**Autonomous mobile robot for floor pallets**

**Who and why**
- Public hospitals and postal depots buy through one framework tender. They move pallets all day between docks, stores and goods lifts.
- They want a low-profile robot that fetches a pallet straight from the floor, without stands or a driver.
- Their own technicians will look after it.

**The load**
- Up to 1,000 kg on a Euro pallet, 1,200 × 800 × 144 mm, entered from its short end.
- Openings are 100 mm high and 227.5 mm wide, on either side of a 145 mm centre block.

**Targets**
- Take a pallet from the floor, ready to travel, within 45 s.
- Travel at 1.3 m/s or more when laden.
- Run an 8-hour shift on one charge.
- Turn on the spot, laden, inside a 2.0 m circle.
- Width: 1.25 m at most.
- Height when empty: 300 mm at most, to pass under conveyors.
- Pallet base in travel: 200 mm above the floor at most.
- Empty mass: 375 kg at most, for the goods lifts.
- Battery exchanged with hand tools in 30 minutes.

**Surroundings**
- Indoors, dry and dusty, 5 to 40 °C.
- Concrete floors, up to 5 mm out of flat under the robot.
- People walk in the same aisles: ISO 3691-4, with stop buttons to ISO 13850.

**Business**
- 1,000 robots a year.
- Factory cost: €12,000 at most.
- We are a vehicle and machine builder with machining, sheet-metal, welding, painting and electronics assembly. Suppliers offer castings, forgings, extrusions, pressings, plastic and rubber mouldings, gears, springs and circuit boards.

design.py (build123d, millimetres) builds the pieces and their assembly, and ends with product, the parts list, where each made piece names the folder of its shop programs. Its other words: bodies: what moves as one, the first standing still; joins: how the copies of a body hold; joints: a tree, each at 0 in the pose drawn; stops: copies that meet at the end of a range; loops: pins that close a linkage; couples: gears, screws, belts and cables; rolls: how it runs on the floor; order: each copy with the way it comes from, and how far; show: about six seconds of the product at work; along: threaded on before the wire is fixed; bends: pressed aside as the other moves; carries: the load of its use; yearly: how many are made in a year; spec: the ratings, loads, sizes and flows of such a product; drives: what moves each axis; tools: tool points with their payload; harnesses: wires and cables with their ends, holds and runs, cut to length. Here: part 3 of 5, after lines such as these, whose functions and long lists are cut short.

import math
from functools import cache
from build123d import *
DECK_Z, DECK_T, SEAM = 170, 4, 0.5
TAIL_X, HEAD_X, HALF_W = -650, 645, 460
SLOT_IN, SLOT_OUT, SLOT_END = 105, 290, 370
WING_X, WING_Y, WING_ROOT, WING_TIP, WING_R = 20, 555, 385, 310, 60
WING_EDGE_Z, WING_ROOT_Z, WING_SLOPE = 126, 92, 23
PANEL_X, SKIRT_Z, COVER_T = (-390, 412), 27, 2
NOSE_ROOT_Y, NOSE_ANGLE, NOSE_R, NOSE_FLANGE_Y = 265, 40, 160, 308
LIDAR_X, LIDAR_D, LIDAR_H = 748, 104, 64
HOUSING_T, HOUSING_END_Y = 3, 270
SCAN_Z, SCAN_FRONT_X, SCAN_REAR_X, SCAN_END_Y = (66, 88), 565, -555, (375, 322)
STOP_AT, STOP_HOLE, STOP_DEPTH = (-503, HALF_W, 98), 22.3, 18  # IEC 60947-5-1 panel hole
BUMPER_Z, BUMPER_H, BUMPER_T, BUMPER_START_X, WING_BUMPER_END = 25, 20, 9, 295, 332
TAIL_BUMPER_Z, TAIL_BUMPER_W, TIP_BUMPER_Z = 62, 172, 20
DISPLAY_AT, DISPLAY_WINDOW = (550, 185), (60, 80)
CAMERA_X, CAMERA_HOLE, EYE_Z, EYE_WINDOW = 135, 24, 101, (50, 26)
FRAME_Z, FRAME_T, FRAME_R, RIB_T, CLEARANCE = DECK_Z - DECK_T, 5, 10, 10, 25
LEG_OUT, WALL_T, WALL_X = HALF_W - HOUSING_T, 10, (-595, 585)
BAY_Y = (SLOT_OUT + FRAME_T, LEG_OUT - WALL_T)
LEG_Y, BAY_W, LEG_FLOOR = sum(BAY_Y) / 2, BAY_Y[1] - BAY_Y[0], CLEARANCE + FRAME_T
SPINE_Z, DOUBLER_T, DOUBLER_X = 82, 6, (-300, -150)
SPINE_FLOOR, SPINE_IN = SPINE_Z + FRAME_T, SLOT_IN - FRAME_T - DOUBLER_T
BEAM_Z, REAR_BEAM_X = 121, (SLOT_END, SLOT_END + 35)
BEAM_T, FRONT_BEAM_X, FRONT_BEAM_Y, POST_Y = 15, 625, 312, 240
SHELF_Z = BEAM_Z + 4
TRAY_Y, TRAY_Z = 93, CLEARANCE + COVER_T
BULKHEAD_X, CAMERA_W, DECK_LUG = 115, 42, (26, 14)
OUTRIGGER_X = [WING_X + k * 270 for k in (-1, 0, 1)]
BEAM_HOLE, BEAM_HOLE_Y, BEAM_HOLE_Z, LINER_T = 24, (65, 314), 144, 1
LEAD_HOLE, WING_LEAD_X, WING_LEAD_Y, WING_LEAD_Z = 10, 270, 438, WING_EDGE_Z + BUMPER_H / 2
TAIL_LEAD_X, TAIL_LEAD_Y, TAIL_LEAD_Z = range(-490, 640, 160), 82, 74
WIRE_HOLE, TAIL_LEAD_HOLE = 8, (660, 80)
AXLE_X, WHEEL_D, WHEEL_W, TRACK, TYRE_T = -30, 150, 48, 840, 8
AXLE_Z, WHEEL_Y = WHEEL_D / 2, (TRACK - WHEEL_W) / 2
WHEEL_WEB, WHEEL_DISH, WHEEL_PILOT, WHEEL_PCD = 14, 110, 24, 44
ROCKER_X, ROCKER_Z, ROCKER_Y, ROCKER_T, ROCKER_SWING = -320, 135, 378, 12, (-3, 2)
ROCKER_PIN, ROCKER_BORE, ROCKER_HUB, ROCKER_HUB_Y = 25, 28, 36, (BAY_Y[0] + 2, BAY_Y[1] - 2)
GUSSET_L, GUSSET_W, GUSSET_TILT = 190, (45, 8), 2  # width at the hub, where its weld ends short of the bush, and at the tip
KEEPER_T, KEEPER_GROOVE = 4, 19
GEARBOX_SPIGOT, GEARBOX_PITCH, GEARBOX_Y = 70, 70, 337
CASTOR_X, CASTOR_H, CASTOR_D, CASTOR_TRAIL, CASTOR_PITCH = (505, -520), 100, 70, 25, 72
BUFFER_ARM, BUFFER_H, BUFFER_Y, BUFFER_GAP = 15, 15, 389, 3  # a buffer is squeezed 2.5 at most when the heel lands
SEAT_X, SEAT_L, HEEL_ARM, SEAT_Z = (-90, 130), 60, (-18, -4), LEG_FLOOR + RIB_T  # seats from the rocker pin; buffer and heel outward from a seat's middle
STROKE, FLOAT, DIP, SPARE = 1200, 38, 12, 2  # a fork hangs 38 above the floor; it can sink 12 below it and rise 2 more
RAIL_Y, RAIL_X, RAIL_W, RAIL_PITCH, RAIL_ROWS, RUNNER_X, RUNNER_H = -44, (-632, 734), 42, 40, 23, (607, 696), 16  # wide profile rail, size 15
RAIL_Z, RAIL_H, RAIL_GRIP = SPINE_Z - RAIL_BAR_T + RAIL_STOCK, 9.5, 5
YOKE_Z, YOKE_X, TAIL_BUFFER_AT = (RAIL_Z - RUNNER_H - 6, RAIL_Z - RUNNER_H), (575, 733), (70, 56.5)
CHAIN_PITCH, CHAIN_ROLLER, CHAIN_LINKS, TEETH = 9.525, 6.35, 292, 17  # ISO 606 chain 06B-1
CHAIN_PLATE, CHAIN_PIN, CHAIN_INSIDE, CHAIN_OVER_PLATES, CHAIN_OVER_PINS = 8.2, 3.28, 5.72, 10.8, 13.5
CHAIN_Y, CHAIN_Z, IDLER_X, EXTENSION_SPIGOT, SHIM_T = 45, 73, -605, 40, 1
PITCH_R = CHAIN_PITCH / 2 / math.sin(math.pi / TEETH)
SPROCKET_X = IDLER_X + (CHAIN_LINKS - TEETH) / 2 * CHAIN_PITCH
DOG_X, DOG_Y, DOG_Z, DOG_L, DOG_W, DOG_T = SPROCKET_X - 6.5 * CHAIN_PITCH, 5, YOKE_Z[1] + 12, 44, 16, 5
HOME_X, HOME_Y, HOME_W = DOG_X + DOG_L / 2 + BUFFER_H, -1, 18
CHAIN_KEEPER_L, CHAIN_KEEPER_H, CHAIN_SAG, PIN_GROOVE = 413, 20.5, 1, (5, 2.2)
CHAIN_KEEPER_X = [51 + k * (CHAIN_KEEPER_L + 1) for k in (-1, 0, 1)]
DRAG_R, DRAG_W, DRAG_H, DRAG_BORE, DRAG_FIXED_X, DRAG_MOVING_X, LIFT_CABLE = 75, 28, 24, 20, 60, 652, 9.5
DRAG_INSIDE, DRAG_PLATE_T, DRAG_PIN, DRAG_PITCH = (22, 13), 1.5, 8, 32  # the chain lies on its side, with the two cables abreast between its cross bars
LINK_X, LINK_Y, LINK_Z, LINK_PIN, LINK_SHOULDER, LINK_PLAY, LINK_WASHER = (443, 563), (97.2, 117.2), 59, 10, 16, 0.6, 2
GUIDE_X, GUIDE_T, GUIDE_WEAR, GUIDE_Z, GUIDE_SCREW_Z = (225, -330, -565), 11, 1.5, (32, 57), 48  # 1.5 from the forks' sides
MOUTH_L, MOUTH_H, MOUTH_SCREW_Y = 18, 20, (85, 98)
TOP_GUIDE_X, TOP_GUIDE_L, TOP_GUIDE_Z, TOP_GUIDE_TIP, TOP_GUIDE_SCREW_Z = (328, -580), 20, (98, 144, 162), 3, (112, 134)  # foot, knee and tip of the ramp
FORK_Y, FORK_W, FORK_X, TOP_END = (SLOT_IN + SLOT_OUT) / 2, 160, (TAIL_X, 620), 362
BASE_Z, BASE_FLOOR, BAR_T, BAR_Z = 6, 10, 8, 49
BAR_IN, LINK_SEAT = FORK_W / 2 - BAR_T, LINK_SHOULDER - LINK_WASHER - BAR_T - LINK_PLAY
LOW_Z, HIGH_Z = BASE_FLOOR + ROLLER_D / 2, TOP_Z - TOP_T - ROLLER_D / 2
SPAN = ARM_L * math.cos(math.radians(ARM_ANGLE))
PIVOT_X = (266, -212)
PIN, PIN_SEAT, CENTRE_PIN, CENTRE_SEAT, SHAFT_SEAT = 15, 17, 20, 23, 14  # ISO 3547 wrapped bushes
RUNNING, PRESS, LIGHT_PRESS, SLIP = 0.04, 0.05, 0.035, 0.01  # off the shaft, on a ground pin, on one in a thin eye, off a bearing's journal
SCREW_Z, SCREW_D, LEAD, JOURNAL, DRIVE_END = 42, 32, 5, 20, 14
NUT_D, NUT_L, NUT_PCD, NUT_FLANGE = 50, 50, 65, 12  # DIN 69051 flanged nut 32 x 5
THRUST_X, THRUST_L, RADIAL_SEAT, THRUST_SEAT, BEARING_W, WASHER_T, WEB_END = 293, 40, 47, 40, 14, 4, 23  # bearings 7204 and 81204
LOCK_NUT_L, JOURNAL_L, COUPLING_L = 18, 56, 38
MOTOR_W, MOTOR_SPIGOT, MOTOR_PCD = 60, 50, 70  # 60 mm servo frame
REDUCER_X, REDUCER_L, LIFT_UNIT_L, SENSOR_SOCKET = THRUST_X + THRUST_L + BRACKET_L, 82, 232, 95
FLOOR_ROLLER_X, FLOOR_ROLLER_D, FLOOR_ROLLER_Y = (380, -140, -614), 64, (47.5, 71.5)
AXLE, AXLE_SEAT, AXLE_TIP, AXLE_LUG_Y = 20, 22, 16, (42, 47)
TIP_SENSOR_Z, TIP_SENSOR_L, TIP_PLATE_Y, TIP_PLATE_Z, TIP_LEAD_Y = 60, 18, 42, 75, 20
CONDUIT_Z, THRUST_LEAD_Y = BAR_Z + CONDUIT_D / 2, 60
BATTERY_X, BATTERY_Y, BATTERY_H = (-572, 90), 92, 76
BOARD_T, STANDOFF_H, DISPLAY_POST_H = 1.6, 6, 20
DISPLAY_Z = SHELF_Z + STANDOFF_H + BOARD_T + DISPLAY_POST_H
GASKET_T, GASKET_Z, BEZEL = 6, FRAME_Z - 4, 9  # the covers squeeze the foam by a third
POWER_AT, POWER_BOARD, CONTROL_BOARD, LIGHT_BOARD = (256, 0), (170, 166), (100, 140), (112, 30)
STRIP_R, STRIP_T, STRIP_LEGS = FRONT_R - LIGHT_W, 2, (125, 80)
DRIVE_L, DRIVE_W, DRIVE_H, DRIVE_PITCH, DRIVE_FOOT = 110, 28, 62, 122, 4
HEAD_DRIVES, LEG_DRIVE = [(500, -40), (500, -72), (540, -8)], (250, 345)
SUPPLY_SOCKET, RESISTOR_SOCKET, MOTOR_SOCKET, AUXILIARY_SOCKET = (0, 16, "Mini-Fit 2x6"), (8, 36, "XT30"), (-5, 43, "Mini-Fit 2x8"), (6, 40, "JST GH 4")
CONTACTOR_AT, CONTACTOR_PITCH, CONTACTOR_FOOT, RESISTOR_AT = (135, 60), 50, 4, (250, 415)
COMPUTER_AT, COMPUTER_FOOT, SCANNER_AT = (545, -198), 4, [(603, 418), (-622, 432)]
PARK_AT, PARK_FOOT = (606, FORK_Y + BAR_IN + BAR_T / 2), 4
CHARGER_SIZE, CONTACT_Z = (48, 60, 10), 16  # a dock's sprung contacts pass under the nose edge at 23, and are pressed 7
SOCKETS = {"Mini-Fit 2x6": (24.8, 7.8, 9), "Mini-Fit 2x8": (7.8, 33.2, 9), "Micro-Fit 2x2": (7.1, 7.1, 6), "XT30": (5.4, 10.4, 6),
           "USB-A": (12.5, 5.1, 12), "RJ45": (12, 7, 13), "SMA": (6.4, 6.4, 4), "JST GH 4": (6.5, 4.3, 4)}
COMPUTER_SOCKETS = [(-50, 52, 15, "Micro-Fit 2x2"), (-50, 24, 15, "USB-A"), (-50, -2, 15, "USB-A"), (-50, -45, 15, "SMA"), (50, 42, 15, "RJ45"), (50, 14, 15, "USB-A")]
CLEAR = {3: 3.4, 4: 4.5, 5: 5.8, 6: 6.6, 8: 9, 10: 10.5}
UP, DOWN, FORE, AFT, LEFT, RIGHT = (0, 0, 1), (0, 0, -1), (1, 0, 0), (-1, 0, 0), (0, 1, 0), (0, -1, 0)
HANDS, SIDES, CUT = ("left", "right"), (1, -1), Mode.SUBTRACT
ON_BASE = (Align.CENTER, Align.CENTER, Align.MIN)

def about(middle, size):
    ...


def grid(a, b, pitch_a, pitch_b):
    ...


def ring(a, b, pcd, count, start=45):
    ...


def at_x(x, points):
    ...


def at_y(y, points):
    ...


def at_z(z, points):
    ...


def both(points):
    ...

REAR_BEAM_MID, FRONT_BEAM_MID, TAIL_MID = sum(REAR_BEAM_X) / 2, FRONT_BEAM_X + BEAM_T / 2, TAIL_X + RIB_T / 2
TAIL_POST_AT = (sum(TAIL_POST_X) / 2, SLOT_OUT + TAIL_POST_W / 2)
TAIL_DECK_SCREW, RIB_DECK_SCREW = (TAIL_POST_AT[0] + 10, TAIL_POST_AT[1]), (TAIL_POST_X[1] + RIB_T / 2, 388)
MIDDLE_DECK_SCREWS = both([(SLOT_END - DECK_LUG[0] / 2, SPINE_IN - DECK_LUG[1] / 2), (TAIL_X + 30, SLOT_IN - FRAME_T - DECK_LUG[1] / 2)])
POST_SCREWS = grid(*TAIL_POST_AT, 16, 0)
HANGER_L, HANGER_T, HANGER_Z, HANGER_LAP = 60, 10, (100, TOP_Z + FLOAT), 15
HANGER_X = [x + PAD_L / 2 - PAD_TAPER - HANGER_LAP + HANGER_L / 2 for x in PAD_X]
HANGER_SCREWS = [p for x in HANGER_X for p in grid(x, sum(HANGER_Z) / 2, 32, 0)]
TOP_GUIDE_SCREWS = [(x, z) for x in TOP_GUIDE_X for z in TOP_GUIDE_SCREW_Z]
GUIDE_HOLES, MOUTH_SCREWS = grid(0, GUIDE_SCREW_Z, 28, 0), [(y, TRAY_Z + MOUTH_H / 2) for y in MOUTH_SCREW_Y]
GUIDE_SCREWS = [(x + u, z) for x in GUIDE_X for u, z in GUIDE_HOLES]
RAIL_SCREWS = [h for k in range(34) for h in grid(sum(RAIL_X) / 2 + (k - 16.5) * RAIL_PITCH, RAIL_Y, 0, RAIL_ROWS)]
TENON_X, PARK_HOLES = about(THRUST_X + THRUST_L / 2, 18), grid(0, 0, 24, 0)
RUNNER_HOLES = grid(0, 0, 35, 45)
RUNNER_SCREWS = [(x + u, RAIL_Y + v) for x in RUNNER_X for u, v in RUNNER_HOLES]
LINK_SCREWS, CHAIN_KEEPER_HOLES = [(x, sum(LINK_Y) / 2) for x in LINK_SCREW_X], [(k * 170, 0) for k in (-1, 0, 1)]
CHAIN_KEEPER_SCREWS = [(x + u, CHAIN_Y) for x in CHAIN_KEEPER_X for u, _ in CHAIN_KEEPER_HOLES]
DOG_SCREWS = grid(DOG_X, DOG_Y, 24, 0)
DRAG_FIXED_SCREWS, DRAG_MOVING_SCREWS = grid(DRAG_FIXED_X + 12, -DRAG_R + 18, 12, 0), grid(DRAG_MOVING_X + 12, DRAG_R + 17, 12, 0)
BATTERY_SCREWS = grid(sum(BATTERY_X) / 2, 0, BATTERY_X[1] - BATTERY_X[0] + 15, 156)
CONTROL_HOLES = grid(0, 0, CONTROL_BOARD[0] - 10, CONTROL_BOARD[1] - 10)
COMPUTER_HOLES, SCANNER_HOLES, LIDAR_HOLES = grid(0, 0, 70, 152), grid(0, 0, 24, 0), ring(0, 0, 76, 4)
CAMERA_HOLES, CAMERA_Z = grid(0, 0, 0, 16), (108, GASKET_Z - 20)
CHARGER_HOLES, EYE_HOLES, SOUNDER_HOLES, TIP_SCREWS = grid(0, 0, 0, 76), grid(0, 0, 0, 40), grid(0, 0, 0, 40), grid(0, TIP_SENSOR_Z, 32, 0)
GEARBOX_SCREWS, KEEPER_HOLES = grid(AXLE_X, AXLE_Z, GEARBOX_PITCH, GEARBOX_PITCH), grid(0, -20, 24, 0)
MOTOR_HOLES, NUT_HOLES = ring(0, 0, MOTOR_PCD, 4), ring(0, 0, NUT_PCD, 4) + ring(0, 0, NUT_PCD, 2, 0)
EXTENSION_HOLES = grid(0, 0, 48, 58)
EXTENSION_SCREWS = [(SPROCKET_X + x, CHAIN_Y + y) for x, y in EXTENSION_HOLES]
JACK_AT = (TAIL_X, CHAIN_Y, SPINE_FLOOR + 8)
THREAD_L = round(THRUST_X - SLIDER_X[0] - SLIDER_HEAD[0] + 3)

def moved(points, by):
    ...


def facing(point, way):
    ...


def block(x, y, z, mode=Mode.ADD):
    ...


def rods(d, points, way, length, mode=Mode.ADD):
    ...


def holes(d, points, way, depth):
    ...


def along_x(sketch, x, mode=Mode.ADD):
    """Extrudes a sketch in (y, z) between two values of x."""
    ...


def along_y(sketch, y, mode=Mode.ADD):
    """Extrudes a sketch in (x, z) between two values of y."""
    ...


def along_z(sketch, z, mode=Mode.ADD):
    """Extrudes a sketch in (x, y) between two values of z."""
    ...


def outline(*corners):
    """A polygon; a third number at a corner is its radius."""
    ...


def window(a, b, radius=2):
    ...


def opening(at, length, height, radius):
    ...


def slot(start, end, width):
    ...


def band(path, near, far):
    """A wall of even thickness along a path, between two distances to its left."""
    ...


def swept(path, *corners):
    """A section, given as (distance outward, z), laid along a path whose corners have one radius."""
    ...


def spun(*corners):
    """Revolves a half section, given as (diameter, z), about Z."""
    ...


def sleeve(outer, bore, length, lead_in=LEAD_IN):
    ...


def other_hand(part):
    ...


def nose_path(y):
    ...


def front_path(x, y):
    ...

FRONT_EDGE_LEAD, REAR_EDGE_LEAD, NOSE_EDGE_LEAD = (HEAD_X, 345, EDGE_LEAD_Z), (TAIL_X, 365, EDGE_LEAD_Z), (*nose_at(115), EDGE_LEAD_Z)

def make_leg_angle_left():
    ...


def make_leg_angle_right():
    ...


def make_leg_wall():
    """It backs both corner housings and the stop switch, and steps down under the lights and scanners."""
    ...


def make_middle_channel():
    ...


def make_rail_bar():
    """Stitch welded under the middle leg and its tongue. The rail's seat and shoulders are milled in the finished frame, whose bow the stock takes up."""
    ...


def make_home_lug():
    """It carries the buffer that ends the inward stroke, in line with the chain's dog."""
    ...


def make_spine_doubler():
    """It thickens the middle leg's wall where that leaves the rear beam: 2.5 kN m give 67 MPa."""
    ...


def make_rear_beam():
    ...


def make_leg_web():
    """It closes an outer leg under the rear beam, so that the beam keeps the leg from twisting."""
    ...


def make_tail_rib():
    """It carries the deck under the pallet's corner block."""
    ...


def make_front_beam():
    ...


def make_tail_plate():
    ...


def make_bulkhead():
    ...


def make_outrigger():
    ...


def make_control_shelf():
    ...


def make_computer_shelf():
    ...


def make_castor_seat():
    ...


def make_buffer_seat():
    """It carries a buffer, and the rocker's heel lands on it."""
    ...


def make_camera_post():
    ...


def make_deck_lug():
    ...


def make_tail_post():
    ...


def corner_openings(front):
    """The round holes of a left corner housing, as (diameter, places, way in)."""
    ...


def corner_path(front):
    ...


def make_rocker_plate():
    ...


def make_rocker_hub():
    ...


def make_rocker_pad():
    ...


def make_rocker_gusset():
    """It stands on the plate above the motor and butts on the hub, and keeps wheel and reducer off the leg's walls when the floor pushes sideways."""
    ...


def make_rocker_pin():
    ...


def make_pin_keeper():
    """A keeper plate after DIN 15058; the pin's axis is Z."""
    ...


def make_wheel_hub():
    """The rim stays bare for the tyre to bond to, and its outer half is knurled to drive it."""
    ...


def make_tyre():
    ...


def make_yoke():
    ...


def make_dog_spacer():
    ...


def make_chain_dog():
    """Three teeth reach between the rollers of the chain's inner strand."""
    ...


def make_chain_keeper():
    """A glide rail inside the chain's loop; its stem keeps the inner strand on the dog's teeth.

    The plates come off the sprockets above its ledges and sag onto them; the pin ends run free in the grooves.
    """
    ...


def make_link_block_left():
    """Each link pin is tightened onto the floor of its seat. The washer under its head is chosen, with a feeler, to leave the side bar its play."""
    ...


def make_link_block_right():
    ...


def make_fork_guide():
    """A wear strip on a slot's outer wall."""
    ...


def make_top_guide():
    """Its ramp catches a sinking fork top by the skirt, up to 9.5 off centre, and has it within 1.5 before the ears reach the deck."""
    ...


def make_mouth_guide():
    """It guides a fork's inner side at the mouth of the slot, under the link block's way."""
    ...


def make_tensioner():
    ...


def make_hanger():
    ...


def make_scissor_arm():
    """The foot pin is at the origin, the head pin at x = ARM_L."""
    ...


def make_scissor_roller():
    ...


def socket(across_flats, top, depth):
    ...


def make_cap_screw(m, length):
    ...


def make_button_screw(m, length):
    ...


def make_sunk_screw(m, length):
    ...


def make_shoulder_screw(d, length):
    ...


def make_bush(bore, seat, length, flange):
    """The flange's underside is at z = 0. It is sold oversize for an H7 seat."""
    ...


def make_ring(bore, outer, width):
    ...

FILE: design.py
def make_lock_nut():
    with BuildPart() as p:
        sleeve(40, JOURNAL, LOCK_NUT_L)
        with PolarLocations(20, 4):
            Box(4, 5, LOCK_NUT_L, align=ON_BASE, mode=CUT)
    return p.part


def make_buffer():
    with BuildPart() as p:
        spun((0, -6), (6, -6), (6, 0), (20, 0), (20, BUFFER_H, 2), (0, BUFFER_H))
    return p.part


# Bought drive parts

def key(z, mode=Mode.ADD):
    """DIN 6885 key of 5 on a shaft of 14, or its keyway."""
    block((0, DRIVE_END / 2 + (2.3 if mode == CUT else 2)), (-2.5, 2.5), z, mode)


def servo_section(width, relief):
    a, b = width / 2, width / 2 - relief
    quarter = [Vector(a, b), Vector(b, b), Vector(b, a)]
    return outline(*[(v.X, v.Y, 2) for k in range(4) for c in quarter for v in [c.rotate(Axis.Z, 90 * k)]])


def make_wheel_reducer():
    """The output is along Z; the mounting face is at z = 0."""
    with BuildPart() as p:
        along_z(window((-45, 45), (-45, 45), 6), (GEARBOX_Y - 40 - ROCKER_Y, 0))
        rods(GEARBOX_SPIGOT, [(0, 0, 0)], UP, ROCKER_T)
        holes(60.1, [(0, 0, ROCKER_T)], DOWN, 42)
        holes(8, at_z(0, grid(0, 0, GEARBOX_PITCH, GEARBOX_PITCH)), DOWN, 16)
    return p.part


def make_wheel_motor():
    """Along -X, from its flange on the reducer."""
    with BuildPart() as p:
        along_x(window((-40, 40), (-40, 40), 12), (-30, 0))
        along_x(servo_section(80, 12), (-160, -30))
        along_x(window((-38, 38), (-38, 38), 16), (-200, -160))  # brake and encoder
        block((-125, -100), (-14, 14), (40, 60))  # cable outlet
    return p.part


def make_wheel_flange():
    face = WHEEL_Y - ROCKER_Y
    with BuildPart() as p:
        spun((0, -29.9), (60, -29.9), (60, face), (WHEEL_PILOT - RUNNING, face), (WHEEL_PILOT - RUNNING, face + 2.5), (0, face + 2.5))
        holes(8, at_z(face, ring(0, 0, WHEEL_PCD, 6, 0)), DOWN, 15)
    return p.part


def make_castor_plate():
    with BuildPart() as p:
        along_z(window((-45, 45), (-45, 45), 8), (CASTOR_H - 10, CASTOR_H))
        rods(50, [(0, 0, CASTOR_H - 10)], DOWN, 10)
        holes(8, at_z(CASTOR_H, grid(0, 0, CASTOR_PITCH, CASTOR_PITCH)), DOWN, 10)
    return p.part


def make_castor_fork():
    with BuildPart() as p:
        rods(80, [(0, 0, CASTOR_D + 4)], UP, CASTOR_H - CASTOR_D - 14.1)
        holes(50.1, [(0, 0, CASTOR_H - 10)], DOWN, 10.1)
        along_y(outline((-25, CASTOR_D + 4), (CASTOR_TRAIL - 10, 22, 10), (CASTOR_TRAIL + 13, 22, 10), (CASTOR_TRAIL + 13, CASTOR_D + 4)), (-6, 6))
        holes(15.1, [(CASTOR_TRAIL, -6, CASTOR_D / 2)], LEFT, 12)
    return p.part


def make_castor_wheels():
    with BuildPart() as p:
        spun((0, -32), (CASTOR_D, -32, 3), (CASTOR_D, -6.2, 3), (15, -6.2), (15, 6.2), (CASTOR_D, 6.2, 3), (CASTOR_D, 32, 3), (0, 32))
    return p.part


def make_floor_roller():
    width = FLOOR_ROLLER_Y[1] - FLOOR_ROLLER_Y[0]
    with BuildPart() as p:
        spun((AXLE, 0), (26, 0), (26, 0.5), (FLOOR_ROLLER_D, 0.5, 2), (FLOOR_ROLLER_D, width - 0.5, 2), (26, width - 0.5), (26, width), (AXLE, width))
    return p.part


def rail_section(play=0.0):
    side = RAIL_W / 2 + play
    half = [(side, 0), (side, -5 - play), (side - 1.5, -6.5), (side, -8 + play), (side, -RAIL_H - play)]
    return outline(*half, *[(-y, z) for y, z in half[::-1]])


def make_rail():
    with BuildPart() as p:
        along_x(rail_section(), RAIL_X)
        holes(CLEAR[4], [(x, y - RAIL_Y, 0) for x, y in RAIL_SCREWS], DOWN, RAIL_H)
        holes(8, [(x, y - RAIL_Y, -RAIL_H) for x, y in RAIL_SCREWS], UP, RAIL_H - RAIL_GRIP)
    return p.part


def make_runner():
    with BuildPart() as p:
        block(about(0, 73.8), about(0, 59), (-RUNNER_H + 0.5, -3.4))  # end caps and wipers
        block(about(0, 57), about(0, 60), (-RUNNER_H, -3.4))
        along_x(rail_section(0.04), about(0, 74), CUT)
        holes(4, at_z(-RUNNER_H, RUNNER_HOLES), UP, 4.5)
    return p.part


def make_extension_reducer():
    """The output points down; the mounting face is at z = 0."""
    with BuildPart() as p:
        along_z(window((-31, 31), (-36, 36), 4), (0, 10))
        along_z(window((-31, 31), (-30, 30), 4), (10, 65))
        rods(58, [(-31, 0, 35)], AFT, 45)
        rods(EXTENSION_SPIGOT, [(0, 0, 0)], DOWN, 4)
        holes(DRIVE_END + 0.1, [(0, 0, -4)], UP, 30)
        holes(30.2, [(0, 0, 16)], UP, 10)
        holes(5, at_z(0, EXTENSION_HOLES), UP, 9)
    return p.part


def make_extension_motor():
    with BuildPart() as p:
        along_x(servo_section(MOTOR_W, 9), (-95, 0))
        along_x(window((-28, 28), (-28, 28), 14), (-128, -95))  # brake and encoder
    return p.part


def make_output_shaft():
    """The reducer's face is at z = 0."""
    with BuildPart() as p:
        rods(DRIVE_END, [(0, 0, 25.9)], DOWN, 49.9)
        rods(30, [(0, 0, 25.9)], DOWN, 9.8)  # planet carrier
        key((-24, -7))
    return p.part


def sprocket(hub, z, bore):
    gap = outline((PITCH_R - 3.3, -3.1, 3), (PITCH_R + 3, -4.6), (PITCH_R + 3, 4.6), (PITCH_R - 3.3, 3.1, 3))
    with BuildPart() as p:
        rods(2 * PITCH_R + 4, [(0, 0, -2.6)], UP, 5.2)
        for k in range(TEETH):
            along_z(Rot(0, 0, k * 360 / TEETH) * gap, (-3, 3), CUT)
        rods(hub, [(0, 0, z[0])], UP, z[1] - z[0])
        holes(bore, [(0, 0, z[0])], UP, z[1] - z[0])
    return p.part


def make_drive_sprocket():
    with BuildPart() as p:
        add(sprocket(36, (-9, 9), DRIVE_END))
        key((-9, 9), CUT)
        holes(4, [(18, 0, 6)], AFT, 9)
    return p.part


def make_set_screw():
    with BuildPart() as p:
        rods(4, [(0, 0, 0)], DOWN, 8)
        socket(2, 0, 2.5)
    return p.part


def make_idler_sprocket():
    return sprocket(34, about(SPINE_Z - SHIM_T - 8 - CHAIN_Z, 15.6), 12)


def make_roller_chain():
    """The driving sprocket is at the origin; a roller stands where the inner strand leaves it."""
    run, places = (CHAIN_LINKS - TEETH) / 2, []
    for k in range(CHAIN_LINKS):
        far, s = divmod(k, CHAIN_LINKS / 2)
        at = Vector(-min(s, run) * CHAIN_PITCH, 0) + Vector(0, -PITCH_R).rotate(Axis.Z, -max(s - run, 0) * 360 / TEETH)
        places.append((-run * CHAIN_PITCH - at.X, -at.Y) if far else (at.X, at.Y))
    ends = (-run * CHAIN_PITCH, 0), (0, 0)
    with BuildPart() as p:
        for width, near, far in ((CHAIN_PLATE, CHAIN_INSIDE, CHAIN_OVER_PLATES), (CHAIN_PIN, CHAIN_OVER_PLATES, CHAIN_OVER_PINS)):
            for s in SIDES:
                along_z(slot(*ends, 2 * PITCH_R + width) - slot(*ends, 2 * PITCH_R - width), (s * near / 2, s * far / 2))
        rods(CHAIN_ROLLER, at_z(-CHAIN_INSIDE / 2, places), UP, CHAIN_INSIDE)
    return p.part


def make_energy_chain():
    """Each of its sides is 5.5 wide: outer and inner link plates, and the pins and stops between them."""
    bend_x, middle = DRAG_MOVING_X - STROKE / 2, TRAY_Z + DRAG_H / 2
    outside, inside = about(middle, DRAG_H), about(middle, DRAG_INSIDE[1])
    link_x = range(round(bend_x) + 15, DRAG_MOVING_X - 10, DRAG_PITCH)
    pins = [(x, DRAG_R) for x in link_x] + [at for at in ring(bend_x, 0, 2 * DRAG_R, round(2 * math.pi * DRAG_R / DRAG_PITCH), 180) if at[0] < bend_x]

    def lane(width):
        return slot((bend_x, 0), (HEAD_X + 200, 0), 2 * DRAG_R + width) - slot((bend_x, 0), (HEAD_X + 200, 0), 2 * DRAG_R - width)

    with BuildPart() as p:
        along_z(lane(DRAG_INSIDE[0] + 2 * DRAG_PLATE_T) - lane(DRAG_INSIDE[0]), inside)
        with Locations(*[(x, DRAG_R, middle) for x in link_x]):
            Box(DRAG_PITCH / 2, DRAG_W, DRAG_INSIDE[1], mode=CUT)  # openings between the cross bars
        for outer, inner, s in zip(outside, inside, SIDES):
            along_z(lane(DRAG_W), (inner, inner - s * DRAG_PLATE_T))
            rods(DRAG_PIN, at_z(outer, pins), (0, 0, s), abs(inner - outer))
            along_z(lane(DRAG_W), (outer, outer + s * DRAG_PLATE_T))
        for x, s in ((DRAG_FIXED_X, -1), (DRAG_MOVING_X, 1)):
            block((x, HEAD_X + 400), (0, s * 100), outside, CUT)
    return p.part


def chain_end(x, side, z, lug_z, screws, way):
    with BuildPart() as p:
        block((x, x + 24), about(side * DRAG_R, DRAG_W), z)
        block((x, x + 24), (side * DRAG_R, screws[0][1] + 4.5), lug_z)  # screw lug
        holes(DRAG_BORE, [(x, side * DRAG_R, TRAY_Z + DRAG_H / 2)], FORE, 24)  # cable clamp
        holes(4, screws, way, 12)
    return p.part


def make_fixed_chain_end():
    return chain_end(DRAG_FIXED_X, -1, (TRAY_Z, TRAY_Z + DRAG_H), (TRAY_Z, TRAY_Z + 13), at_z(TRAY_Z, DRAG_FIXED_SCREWS), UP)


def make_moving_chain_end():
    return chain_end(DRAG_MOVING_X, 1, (TRAY_Z + 1, YOKE_Z[0]), (YOKE_Z[0] - 13, YOKE_Z[0]), at_z(YOKE_Z[0], DRAG_MOVING_SCREWS), DOWN)


def make_ball_screw():
    """The bearing shoulder is at z = 0, the thread below it."""
    seat, end = WEB_END + BEARING_W - 1, JOURNAL_L + 17.5
    with BuildPart() as p:
        spun((0, -THREAD_L), (SCREW_D, -THREAD_L), (SCREW_D, -3), (27, -3), (27, 0), (JOURNAL - SLIP, 0), (JOURNAL - SLIP, seat), (JOURNAL, seat),
             (JOURNAL, JOURNAL_L), (DRIVE_END, JOURNAL_L), (DRIVE_END, end), (0, end))
        key((JOURNAL_L + 1.5, end))
    return p.part


def make_ball_nut():
    """The flange seats at z = 0."""
    with BuildPart() as p:
        spun((SCREW_D + 0.1, -NUT_L), (NUT_D - 0.02, -NUT_L), (NUT_D - 0.02, 0), (80, 0), (80, NUT_FLANGE), (SCREW_D + 0.1, NUT_FLANGE))
        block((-40, 40), (-31, 31), (-NUT_L, NUT_FLANGE), Mode.INTERSECT)
        holes(CLEAR[8], at_z(0, NUT_HOLES), UP, NUT_FLANGE)
    return p.part


def make_coupling():
    with BuildPart() as p:
        sleeve(34, DRIVE_END, COUPLING_L)
        key((0, COUPLING_L), CUT)
    return p.part


def make_lift_reducer():
    with BuildPart() as p:
        along_z(window(about(0, MOTOR_W), about(0, MOTOR_W), 3), (0, 8))
        rods(MOTOR_SPIGOT - 0.02, [(0, 0, 0)], DOWN, 2.8)
        rods(58, [(0, 0, 8)], UP, REDUCER_L - 8)
        holes(DRIVE_END + 0.1, [(0, 0, -3)], UP, 29)
        holes(30.2, [(0, 0, 16)], UP, 10)
        holes(5.5, at_z(0, MOTOR_HOLES), UP, 8)
    return p.part


def make_lift_motor():
    height, width, depth = SOCKETS[MOTOR_SOCKET[2]]
    with BuildPart() as p:
        along_z(servo_section(MOTOR_W, 11), (REDUCER_L, LIFT_UNIT_L - 35))
        rods(56, [(0, 0, LIFT_UNIT_L)], DOWN, 35)  # brake and encoder
        block(about(0, width), about(0, height), about(LIFT_UNIT_L, 2 * depth), CUT)
        block(about(MOTOR_W / 2, 9), (-6, 6), about(SENSOR_SOCKET, 4.7), CUT)
    return p.part


# Bought electrics

def sockets(places):
    """Sockets in faces that look along X."""
    for x, y, z, kind in places:
        width, height, depth = SOCKETS[kind]
        block(about(x, 2 * depth), about(y, width), about(z, height), CUT)


def make_battery():
    with BuildPart() as p:
        along_x(window((-BATTERY_Y, BATTERY_Y), (0, BATTERY_H), 6), BATTERY_X)
        block((BATTERY_X[0] - 14, BATTERY_X[1] + 14), (-85, 85), (0, 3))
        holes(CLEAR[5], at_z(0, BATTERY_SCREWS), UP, 3)
        for x in (BATTERY_X[0] + 70, BATTERY_X[1] - 70):  # sunk handles
            along_z(window(about(x, 80), (-55, 55), 10), (BATTERY_H - 32, BATTERY_H), CUT)
            rods(10, [(x, -55, BATTERY_H - 6)], LEFT, 110)
        rods(22, [(BATTERY_X[1], 0, 50)], FORE, 6)  # isolator
        block((BATTERY_X[1] + 6, BATTERY_X[1] + 14), (-3, 3), (40, 60))
    return p.part


def make_servo_drive():
    """Supply and bus loop through; motor and resistor sockets face +X. The auxiliary socket brings out the motor cable's last three cores and their return."""
    end = DRIVE_L / 2
    with BuildPart() as p:
        block((-end, end), about(0, DRIVE_W), (0, DRIVE_H))
        block(about(0, DRIVE_PITCH + 12), about(0, DRIVE_W), (0, DRIVE_FOOT))
        with Locations(*[(0, DRIVE_W / 2, z) for z in range(12, DRIVE_H - 5, 8)]):
            Box(DRIVE_L - 24, 8, 4, mode=CUT)  # fins
        sockets([(-end, *SUPPLY_SOCKET), (end, *SUPPLY_SOCKET), (end, *MOTOR_SOCKET), (end, *RESISTOR_SOCKET), (-end, *AUXILIARY_SOCKET)])
        holes(CLEAR[4], at_z(0, grid(0, 0, DRIVE_PITCH, 0)), UP, DRIVE_FOOT)
    return p.part


def make_brake_resistor():
    with BuildPart() as p:
        along_x(window((-20, 20), (0, 20), 2), about(0, DRIVE_L))
        block(about(0, DRIVE_PITCH + 12), (-15, 15), (0, DRIVE_FOOT))
        holes(CLEAR[4], at_z(0, grid(0, 0, DRIVE_PITCH, 0)), UP, DRIVE_FOOT)
    return p.part


def make_contactor():
    with BuildPart() as p:
        rods(39, [(0, 0, 0)], UP, 50)
        along_z(slot((0, -CONTACTOR_PITCH / 2), (0, CONTACTOR_PITCH / 2), 10), (0, CONTACTOR_FOOT))
        rods(5, at_z(50, grid(0, 0, 0, 18)), UP, 10)
        holes(CLEAR[4], at_z(0, grid(0, 0, 0, CONTACTOR_PITCH)), UP, CONTACTOR_FOOT)
    return p.part


def make_computer():
    with BuildPart() as p:
        along_x(window((-70, 70), (0, 34), 3), (-50, 50))
        block((-45, 45), (-82, 82), (0, COMPUTER_FOOT))
        with Locations(*[(0, y, 34) for y in range(-60, 61, 10)]):
            Box(100, 5, 10, mode=CUT)  # fins
        holes(CLEAR[4], at_z(0, COMPUTER_HOLES), UP, COMPUTER_FOOT)
        sockets(COMPUTER_SOCKETS)
    return p.part


def make_display():
    with BuildPart() as p:
        block(about(0, CONTROL_BOARD[0]), about(0, CONTROL_BOARD[1]), (0, BOARD_T))
        block(*[about(0, size + 2 * BEZEL) for size in DISPLAY_WINDOW], (BOARD_T, GASKET_Z - DISPLAY_Z))
        along_z(window(*[about(0, size - 3) for size in DISPLAY_WINDOW], 3), (GASKET_Z - DISPLAY_Z, DECK_Z - 1 - DISPLAY_Z))  # the glass stands in the cover's window
        holes(3.2, at_z(0, CONTROL_HOLES), UP, BOARD_T)
    return p.part


def make_lidar_body():
    with BuildPart() as p:
        spun((0, -2), (30, -2), (30, 0), (LIDAR_D, 0), (LIDAR_D, 8, 2), (60, 8), (60, LIDAR_H - 22), (LIDAR_D, LIDAR_H - 22, 2), (LIDAR_D, LIDAR_H, 4), (0, LIDAR_H))
        holes(5, at_z(0, LIDAR_HOLES), UP, 7.5)
    return p.part


def make_lidar_window():
    with BuildPart() as p:
        spun((60, 8), (LIDAR_D - 16, 8), (LIDAR_D - 6, LIDAR_H - 22), (60, LIDAR_H - 22))
    return p.part


def make_scanner_body():
    with BuildPart() as p:
        along_z(window((-21, 21), (-21, 21), 10), (0, SCAN_Z[0] - LEG_FLOOR))
        holes(4, at_z(0, SCANNER_HOLES), UP, 8)
    return p.part


def make_scanner_window():
    with BuildPart() as p:
        spun((0, 0), (40, 0), (38, SCAN_Z[1] - SCAN_Z[0] + 4, 3), (0, SCAN_Z[1] - SCAN_Z[0] + 4))
    return p.part


def make_code_camera():
    """It looks along +Z; its back plate faces +X."""
    with BuildPart() as p:
        block(about(0, CAMERA_W), (-15, 15), (-12, 12))
        rods(CAMERA_W - 1, [(0, 0, 12)], UP, 8)  # sealing shoulder
        rods(CAMERA_HOLE - 2, [(0, 0, 20)], UP, 7)  # lens and ring light, behind one window that stands in the hole
        holes(4, [(CAMERA_W / 2, y, 0) for _, y in CAMERA_HOLES], AFT, 8)
    return p.part


def make_depth_camera():
    with BuildPart() as p:
        along_x(window((-32, 32), (0, 28), 5), (-14, 16))
        rods(12, [(16, y, 14) for y in (-15, 15)], FORE, 1.5)
        holes(4, at_z(0, EYE_HOLES), UP, 8)
    return p.part


def make_tip_sensor():
    """Its mounting face is at x = 0."""
    with BuildPart() as p:
        along_x(opening((0, TIP_SENSOR_Z), 44, 24, 2), (0, TIP_SENSOR_L))
        rods(12, [(0, 0, TIP_SENSOR_Z)], AFT, 3)
        holes(4, at_x(0, TIP_SCREWS), FORE, 8)
    return p.part


def make_park_sensor():
    """It looks down through the shelf at the root of a side bar, which is there only while the forks are home and hung up."""
    with BuildPart() as p:
        along_z(window((-7, 7), (-8, 8)), (0, 20))
        along_z(slot(*PARK_HOLES, 10), (0, PARK_FOOT))
        rods(12, [(0, 0, 0)], DOWN, SHELF_Z - BEAM_Z)
        holes(CLEAR[4], at_z(0, PARK_HOLES), UP, PARK_FOOT)
    return p.part

def make_charge_block():
    with BuildPart() as p:
        block(about(0, CHARGER_SIZE[0]), about(0, CHARGER_SIZE[1]), (-FRAME_T, CHARGER_SIZE[2]))
        block((-12, 12), (-44, 44), (0, 3))
        holes(CLEAR[4], at_z(0, CHARGER_HOLES), UP, 3)
    return p.part


def make_charge_contact():
    """A ramp at each end presses the dock's contact down."""
    end, drop = CHARGER_SIZE[0] / 2, CONTACT_Z - TRAY_Z
    with BuildPart() as p:
        along_y(outline((-end, 0), (-6, drop, 4), (6, drop, 4), (end, 0)), (-9, 9))
    return p.part


def make_sounder():
    with BuildPart() as p:
        rods(30, [(0, 0, 0)], UP, 30)
        along_z(slot(*SOUNDER_HOLES, 10), (0, 3))
        holes(CLEAR[4], at_z(0, SOUNDER_HOLES), UP, 3)
    return p.part


def make_aerial():
    with BuildPart() as p:
        along_x(window((-22, 22), (-9, 9)), (-5, 0))
    return p.part


def make_light_strip():
    """As it lies on a light guide's back, round the origin."""
    with BuildPart() as p:
        along_z(band([(STRIP_R, -STRIP_LEGS[1]), (STRIP_R, STRIP_R, STRIP_R), (-STRIP_LEGS[0], STRIP_R)], 0, STRIP_T), (-5, 5))
    return p.part


def make_stop_body():
    with BuildPart() as p:
        spun((0, -STOP_DEPTH), (21, -STOP_DEPTH), (21, -14), (22, -14), (22, 0), (45, 0), (45, 1.5), (29, 3), (29, 8), (0, 8))
    return p.part


def make_stop_head():
    with BuildPart() as p:
        spun((0, 8), (18, 8), (18, 13), (30, 13), (30, 23, 4), (0, 23))
    return p.part


def make_push_button():
    with BuildPart() as p:
        along_z(window((-10, 10), (-10, 10), 3), (0, 3))
        spun((0, -24), (15, -24), (15, -10), (16, -10), (16, 0), (0, 0))
    return p.part


def make_key_button():
    with BuildPart() as p:
        spun((0, -24), (15, -24), (15, -10), (16, -10), (16, 0), (20, 0), (18, 2), (0, 2))
        block((-4, 4), (-1, 1), (-6, 2), CUT)  # keyway
    return p.part


def edge_section(z):
    return (0, z), (BUMPER_T, z, 6), (BUMPER_T, z + BUMPER_H, 6), (0, z + BUMPER_H)


def safety_edge(path, z=BUMPER_Z):
    return swept(path, *edge_section(z))


def tail_edge(width, z):
    with BuildPart() as p:
        along_y(outline(*[(TAIL_X - c[0], *c[1:]) for c in edge_section(z)]), about(0, width))
    return p.part


def make_tail_edge():
    return tail_edge(TAIL_BUMPER_W, TAIL_BUMPER_Z)


def make_tip_edge():
    return tail_edge(FORK_W, TIP_BUMPER_Z)


def make_wing_edge():
    y = WING_Y - (WING_Y - HALF_W) * (WING_BUMPER_END - WING_TIP) / (WING_ROOT - WING_TIP)
    return safety_edge([(WING_BUMPER_END, y), (WING_TIP, WING_Y, WING_R), (-WING_TIP, WING_Y, WING_R), (-WING_BUMPER_END, y)], WING_EDGE_Z)


def make_front_edge_left():
    return safety_edge(front_path(BUMPER_START_X, HOUSING_END_Y + 2))


def make_front_edge_right():
    return other_hand(make_front_edge_left())


def make_rear_edge_left():
    return safety_edge(corner_path(False))


def make_rear_edge_right():
    return other_hand(make_rear_edge_left())


def make_nose_edge():
    return safety_edge(nose_path(NOSE_ROOT_Y - 4))


def make_window_liner(length, height, radius, depth):
    with BuildPart() as p:
        along_y(opening((0, 0), length, height, radius), about(0, depth))
        along_y(opening((0, 0), length - 2 * LINER_T, height - 2 * LINER_T, radius - LINER_T), about(0, depth), CUT)
    return p.part


def make_grommet():
    bore, flange, top = WIRE_HOLE - 2 * LINER_T, WIRE_HOLE + 4, FRAME_T + 1.5
    with BuildPart() as p:
        spun((bore, 0), (WIRE_HOLE, 0), (WIRE_HOLE, FRAME_T), (flange, FRAME_T), (flange, top), (bore, top, 1))
    return p.part


def make_tie_mount():
    """The cable lies along X."""
    with BuildPart() as p:
        block((-8, 8), (-5, 5), (0, 4))
        block((-2.5, 2.5), (-5, 5), (1, 2.6), CUT)
    return p.part


# Places

HERE = Location()
FORKS = [Pos(0, s * FORK_Y, FLOAT) for s in SIDES]
SCREW_LINE = Location(Plane((0, 0, SCREW_Z), x_dir=LEFT, z_dir=FORE))
GAP_TURN = -90  # a sprocket's gap meets the inner strand
QUARTERS = [Rot(0, 0, 0), Rot(0, 180, 0), Rot(180, 0, 0), Rot(0, 0, 180)]  # left front and rear, right front and rear
DRIVE_PLACES = [*[Pos(*at, SPINE_FLOOR) for at in HEAD_DRIVES[:2]], Pos(*HEAD_DRIVES[2], SPINE_FLOOR) * Rot(0, 0, 180),
                *[Pos(*at, LEG_FLOOR) * Rot(0, 0, 180) for at in both([LEG_DRIVE])]]
AERIAL_AT = (HEAD_X - HOUSING_T, -355, 112)


def pointing(points, way):
    return [facing(p, way) for p in points]


def paired(points, way):
    """Left and right of the centre line: all left places first."""
    return [facing((x, s * y, z), (way[0], s * way[1], way[2])) for s in SIDES for x, y, z in points]


def in_forks(places):
    return [fork * place for fork in FORKS for place in places]


def across_forks(xs, y, z, way):
    """On both sides of both forks, station by station."""
    return in_forks([place for x in xs for place in paired([(x, y, z)], way)])


def upright_in_forks(xs, y, z, tilt=0.0):
    return in_forks([Pos(x, s * y, z) * Rot(0, tilt, 0) for x in xs for s in SIDES])


def on_screws(x):
    return in_forks([SCREW_LINE * Pos(0, 0, x)])


def on_slot_walls(points, proud):
    return [place for y, way in ((SLOT_IN + proud, LEFT), (SLOT_OUT - proud, RIGHT)) for place in paired(at_y(y, points), way)]


def against_slot_walls(xs, z):
    return [Pos(x, s * y, z) * Rot(0, 0, 0 if s * way > 0 else 180) for y, way in ((SLOT_IN, 1), (SLOT_OUT, -1)) for s in SIDES for x in xs]


def put(piece, places):
    return [place * piece for place in places]


def lying(points, z):
    return [Pos(x, y, z) for x, y in points]


LOOM_TIE_X, LOOM_Z = (310, 190, 70, -40, -140, -285, -355, -445), 160.5
MOUNTS = {  # the copy that a tie mount sticks on, its place, its face and the cable's way
    **{f"{hand} loom {i}": (f"Leg angle {hand}-1", (x, s * (SLOT_OUT + FRAME_T), LOOM_Z), (0, s, 0), AFT) for hand, s in zip(HANDS, SIDES) for i, x in enumerate(LOOM_TIE_X)},
    **{f"{hand} bay": (f"Leg angle {hand}-1", (420, s * (SLOT_OUT + FRAME_T), 85), (0, s, 0), (-0.6, 0, -0.8)) for hand, s in zip(HANDS, SIDES)},
    **{f"charger {i}": ("Spine doubler-1", (x, SPINE_IN, 112), RIGHT, FORE) for i, x in enumerate((425, 515, 605))},
    **{f"cameras {i}": ("Spine doubler-2", (x, -SPINE_IN, 145), LEFT, FORE) for i, x in enumerate((200, 300))},
    **{f"{hand} {end} floor": (f"Leg angle {hand}-1", (x, s * lead[1], LEG_FLOOR), UP, FORE) for hand, s in zip(HANDS, SIDES)
       for end, x, lead in (("front", 618, FRONT_EDGE_LEAD), ("rear", -627, REAR_EDGE_LEAD))},
    **{f"{hand} wing {i}": (f"Leg wall-{k + 1}", (x, s * BAY_Y[1], WING_LEAD_Z), (0, -s, 0), FORE) for k, (hand, s) in enumerate(zip(HANDS, SIDES)) for i, x in enumerate((446, 325))},
    **{f"tail {i}": ("Middle channel-1", (x, TAIL_LEAD_Y, SPINE_Z), DOWN, FORE) for i, x in enumerate(TAIL_LEAD_X)},
    "tail riser": ("Front beam-1", (FRONT_BEAM_X + BEAM_T, 108, 112), FORE, (0, 0.6, 0.8)),
    **{f"{hand} bracket": (f"Motor bracket-{k + 1}", (REDUCER_X - 24, s * FORK_Y + MOTOR_W / 2, CONDUIT_Z + FLOAT), LEFT, AFT) for k, (hand, s) in enumerate(zip(HANDS, SIDES))},
    "aerial": ("Castor seat-2", (CASTOR_X[0], -318, CASTOR_H + RIB_T), UP, FORE),
    "left shelf": ("Control shelf-1", (426, FORK_Y, SHELF_Z), UP, LEFT),
    "right shelf": ("Computer shelf-1", (414, -FORK_Y, SHELF_Z), UP, RIGHT),
    "link": ("Control shelf-1", (440, 140, SHELF_Z), UP, LEFT),
    "crossing": ("Computer shelf-1", (430, -230, SHELF_Z), UP, RIGHT),
    "upper beam": ("Rear beam-1", (REAR_BEAM_X[1], 0, 160), FORE, RIGHT),
    "lower beam": ("Rear beam-1", (REAR_BEAM_X[1], -10, 148), FORE, RIGHT),
    "nose edge": ("Nose top-1", (695, 160, FRAME_Z - COVER_T), DOWN, (0.6, -0.8, 0)),
    "nose scanner": ("Nose top-1", (685, 90, FRAME_Z - COVER_T), DOWN, (0.6, -0.8, 0)),
    "nose left": ("Nose top-1", (715, 100, FRAME_Z - COVER_T), DOWN, (0.6, -0.8, 0)),
    "nose right": ("Nose top-1", (740, -75, FRAME_Z - COVER_T), DOWN, (-0.8, -0.6, 0)),
}

if __name__ == "__main__":
    centres, middle_z = [x - SPAN / 2 for x in PIVOT_X], (LOW_Z + HIGH_Z) / 2
    pin_bush, arm, roller = make_bush(PIN, PIN_SEAT, 12, 23), make_scissor_arm(), make_scissor_roller()
    corner_screws = [place for front in (True, False) for _, points, way in corner_openings(front)[:2] for place in paired(points, tuple(-Vector(way)))]
    buffers = [(ROCKER_X + x + math.copysign(BUFFER_ARM, x), BUFFER_Y, SEAT_Z) for x in SEAT_X]
    control_z = SHELF_Z + STANDOFF_H
    assembly = Compound(children=[
        HERE * make_middle_channel(),  # Middle channel-1
        HERE * make_rail_bar(),  # Rail bar-1
        Pos(HOME_X, HOME_Y, 0) * make_home_lug(),  # Home lug-1
        *put(make_spine_doubler(), lying(both([(0, SPINE_IN + DOUBLER_T / 2)]), 0)),  # Spine doubler
        HERE * make_leg_angle_left(),  # Leg angle left-1
        HERE * make_leg_angle_right(),  # Leg angle right-1
        *put(make_leg_wall(), lying(both([(0, LEG_OUT - WALL_T / 2)]), 0)),  # Leg wall
        HERE * make_rear_beam(),  # Rear beam-1
        HERE * make_front_beam(),  # Front beam-1
        HERE * make_tail_plate(),  # Tail plate-1
        HERE * make_control_shelf(),  # Control shelf-1
        HERE * make_computer_shelf(),  # Computer shelf-1
        HERE * make_camera_post(),  # Camera post-1
        *put(make_bulkhead(), lying(both([(BULKHEAD_X, LEG_Y)]), 0)),  # Bulkhead
        *put(make_leg_web(), [Pos(REAR_BEAM_MID, s * LEG_Y, 0) * Rot(0, 0, 90 - s * 90) for s in SIDES]),  # Leg web
        *put(make_tail_rib(), [Pos(RIB_DECK_SCREW[0], 0, 0) * Rot(0, 0, turn) for turn in (0, 180)]),  # Tail rib
        *put(make_outrigger(), [Pos(x, 0, 0) * Rot(0, 0, turn) for turn in (0, 180) for x in OUTRIGGER_X]),  # Outrigger
        *put(make_castor_seat(), lying(both([(CASTOR_X[0], LEG_Y)]), CASTOR_H)),  # Castor seat
        *put(make_buffer_seat(), [Pos(ROCKER_X + x, 0, SEAT_Z - RIB_T / 2) * turn for x, turn in zip(SEAT_X[::-1] * 2, QUARTERS)]),  # Buffer seat
        *put(make_deck_lug(), lying(MIDDLE_DECK_SCREWS, FRAME_Z)),  # Deck lug
        *put(make_tail_post(), lying(both([TAIL_POST_AT]), 0)),  # Tail post
        *put(make_button_screw(5, 16), paired(at_z(CLEARANCE, POST_SCREWS), DOWN)),  # Post screw
        *put(make_hanger(), against_slot_walls(HANGER_X, sum(HANGER_Z) / 2)),  # Hanger
        *put(make_sunk_screw(5, 16), on_slot_walls(HANGER_SCREWS, HANGER_T)),  # Hanger screw
        *put(make_top_guide(), against_slot_walls(TOP_GUIDE_X, 0)),  # Top guide
        *put(make_sunk_screw(5, 16), on_slot_walls(TOP_GUIDE_SCREWS, GUIDE_T - GUIDE_WEAR)),  # Ramp screw
        *put(make_fork_guide(), [Pos(x, s * SLOT_OUT, 0) * Rot(0, 0, 90 + s * 90) for s in SIDES for x in GUIDE_X]),  # Fork guide
        *put(make_sunk_screw(5, 16), paired(at_y(SLOT_OUT - GUIDE_T + GUIDE_WEAR, GUIDE_SCREWS), RIGHT)),  # Guide screw
        *put(make_mouth_guide(), [Pos(TAIL_X + RIB_T, 0, TRAY_Z + MOUTH_H / 2) * turn for turn in QUARTERS[::2]]),  # Mouth guide
        *put(make_sunk_screw(5, 25), paired(at_x(TAIL_X + RIB_T + MOUTH_L, MOUTH_SCREWS), FORE)),  # Mouth screw

        *put(make_rocker_plate(), lying(both([(0, ROCKER_Y + ROCKER_T / 2)]), 0)),  # Rocker plate
        *put(make_rocker_hub(), paired([(ROCKER_X, ROCKER_HUB_Y[0], ROCKER_Z)], LEFT)),  # Rocker hub
        *put(make_rocker_pad(), lying(both([(CASTOR_X[1], LEG_Y)]), CASTOR_H)),  # Rocker pad
        *put(make_rocker_gusset(), [Pos(ROCKER_X, s * ROCKER_Y, ROCKER_Z) * Rot(0, GUSSET_TILT, 0) * Rot(90 + s * 90, 0, 0) for s in SIDES]),  # Rocker gusset
        *put(make_bush(ROCKER_PIN, ROCKER_BORE, 21.5, 35), [facing((ROCKER_X, s * y, ROCKER_Z), (0, s * way, 0))
                                                            for s in SIDES for y, way in zip(ROCKER_HUB_Y, (-1, 1))]),  # Rocker bush
        *put(make_rocker_pin(), paired([(ROCKER_X, SLOT_OUT, ROCKER_Z)], LEFT)),  # Rocker pin
        *put(make_pin_keeper(), [Pos(ROCKER_X, s * LEG_OUT, ROCKER_Z) * Rot(0, 0, 90 + s * 90) * Rot(90, 0, 0) for s in SIDES]),  # Pin keeper
        *put(make_button_screw(5, 10), paired(at_y(LEG_OUT + KEEPER_T, moved(KEEPER_HOLES, (ROCKER_X, ROCKER_Z))), LEFT)),  # Keeper screw
        *put(make_buffer(), paired(buffers, UP) + [facing((TAIL_X + RIB_T, *TAIL_BUFFER_AT), FORE), facing((HOME_X, HOME_Y, DOG_Z), AFT)]),  # Buffer
        *put(make_wheel_reducer(), paired([(AXLE_X, ROCKER_Y, AXLE_Z)], LEFT)),  # Wheel reducer
        *put(make_wheel_motor(), lying(both([(AXLE_X - 45, GEARBOX_Y)]), AXLE_Z)),  # Wheel motor
        *put(make_wheel_flange(), [Pos(AXLE_X, s * ROCKER_Y, AXLE_Z) * Rot(-s * 90, 0, 0) for s in SIDES]),  # Wheel flange
        *put(make_button_screw(8, 25), paired(at_y(ROCKER_Y + ROCKER_T, GEARBOX_SCREWS), LEFT)),  # Gearbox screw
        *put(make_wheel_hub(), [Pos(AXLE_X, s * WHEEL_Y, AXLE_Z) * Rot(-s * 90, 0, 0) for s in SIDES]),  # Wheel hub
        *put(make_tyre(), paired([(AXLE_X, WHEEL_Y, AXLE_Z)], LEFT)),  # Tyre
        *put(make_cap_screw(8, 25), paired(at_y(WHEEL_Y + WHEEL_WEB, ring(AXLE_X, AXLE_Z, WHEEL_PCD, 6, 0)), LEFT)),  # Wheel screw
        *put(make_castor_plate(), lying(both([(x, LEG_Y) for x in CASTOR_X]), 0)),  # Castor plate
        *put(make_castor_fork(), lying(both([(x, LEG_Y) for x in CASTOR_X]), 0)),  # Castor fork
        *put(make_castor_wheels(), paired([(x + CASTOR_TRAIL, LEG_Y, CASTOR_D / 2) for x in CASTOR_X], LEFT)),  # Castor wheels
        *put(make_cap_screw(8, 20), paired([(*h, CASTOR_H + RIB_T) for x in CASTOR_X for h in grid(x, LEG_Y, CASTOR_PITCH, CASTOR_PITCH)], UP)),  # Castor screw

        Pos(0, RAIL_Y, RAIL_Z) * make_rail(),  # Rail-1
        *put(make_runner(), lying([(x, RAIL_Y) for x in RUNNER_X], RAIL_Z)),  # Runner
        *put(make_cap_screw(4, 12), pointing(at_z(RAIL_Z - RAIL_GRIP, RAIL_SCREWS), DOWN)),  # Rail screw
        Pos(SPROCKET_X, CHAIN_Y, SPINE_FLOOR) * make_extension_reducer(),  # Extension reducer-1
        Pos(SPROCKET_X - 76, CHAIN_Y, SPINE_FLOOR + 35) * make_extension_motor(),  # Extension motor-1
        Pos(SPROCKET_X, CHAIN_Y, SPINE_FLOOR) * Rot(0, 0, GAP_TURN) * make_output_shaft(),  # Extension shaft-1
        *put(make_sunk_screw(5, 12), pointing(at_z(SPINE_Z, EXTENSION_SCREWS), DOWN)),  # Extension screw
        Pos(SPROCKET_X, CHAIN_Y, CHAIN_Z) * Rot(0, 0, GAP_TURN) * make_drive_sprocket(),  # Drive sprocket-1
        facing((SPROCKET_X, CHAIN_Y - 17, CHAIN_Z + 6), RIGHT) * make_set_screw(),  # Set screw-1
        Pos(IDLER_X, CHAIN_Y, CHAIN_Z) * Rot(0, 0, GAP_TURN) * make_idler_sprocket(),  # Idler sprocket-1
        facing((IDLER_X, CHAIN_Y, SPINE_Z - SHIM_T - 16), DOWN) * make_shoulder_screw(12, 16),  # Idler screw-1
        Pos(IDLER_X, CHAIN_Y, SPINE_Z - SHIM_T) * make_ring(10.1, 22, SHIM_T),  # Idler shim-1
        Pos(IDLER_X, CHAIN_Y, SPINE_FLOOR) * make_tensioner(),  # Tensioner-1
        facing(JACK_AT, AFT) * make_sunk_screw(6, 25),  # Jack screw-1
        Pos(SPROCKET_X, CHAIN_Y, CHAIN_Z) * make_roller_chain(),  # Roller chain-1
        HERE * make_yoke(),  # Yoke-1
        *put(make_sunk_screw(4, 10), pointing(at_z(YOKE_Z[0], RUNNER_SCREWS), DOWN)),  # Yoke screw
        *put(make_chain_keeper(), lying([(x, CHAIN_Y) for x in CHAIN_KEEPER_X], SPINE_Z)),  # Chain keeper
        *put(make_sunk_screw(5, 25), pointing(at_z(SPINE_Z - CHAIN_KEEPER_H, CHAIN_KEEPER_SCREWS), DOWN)),  # Glide screw
        HERE * make_dog_spacer(),  # Dog spacer-1
        HERE * make_chain_dog(),  # Chain dog-1
        *put(make_sunk_screw(5, 12), pointing(at_z(DOG_Z + DOG_T, DOG_SCREWS), UP)),  # Dog screw
        Pos(0, sum(LINK_Y) / 2, 0) * make_link_block_left(),  # Link block left-1
        Pos(0, -sum(LINK_Y) / 2, 0) * make_link_block_right(),  # Link block right-1
        *put(make_shoulder_screw(LINK_PIN, LINK_SHOULDER), paired([(x, LINK_Y[1] + LINK_SHOULDER - LINK_SEAT, LINK_Z) for x in LINK_X], LEFT)),  # Link pin
        *put(make_ring(LINK_PIN + 0.1, 16, LINK_WASHER), paired([(x, LINK_Y[1] + BAR_T + LINK_PLAY, LINK_Z) for x in LINK_X], LEFT)),  # Link washer
        *put(make_cap_screw(8, 16), paired(at_z(YOKE_Z[0], LINK_SCREWS), DOWN)),  # Link screw
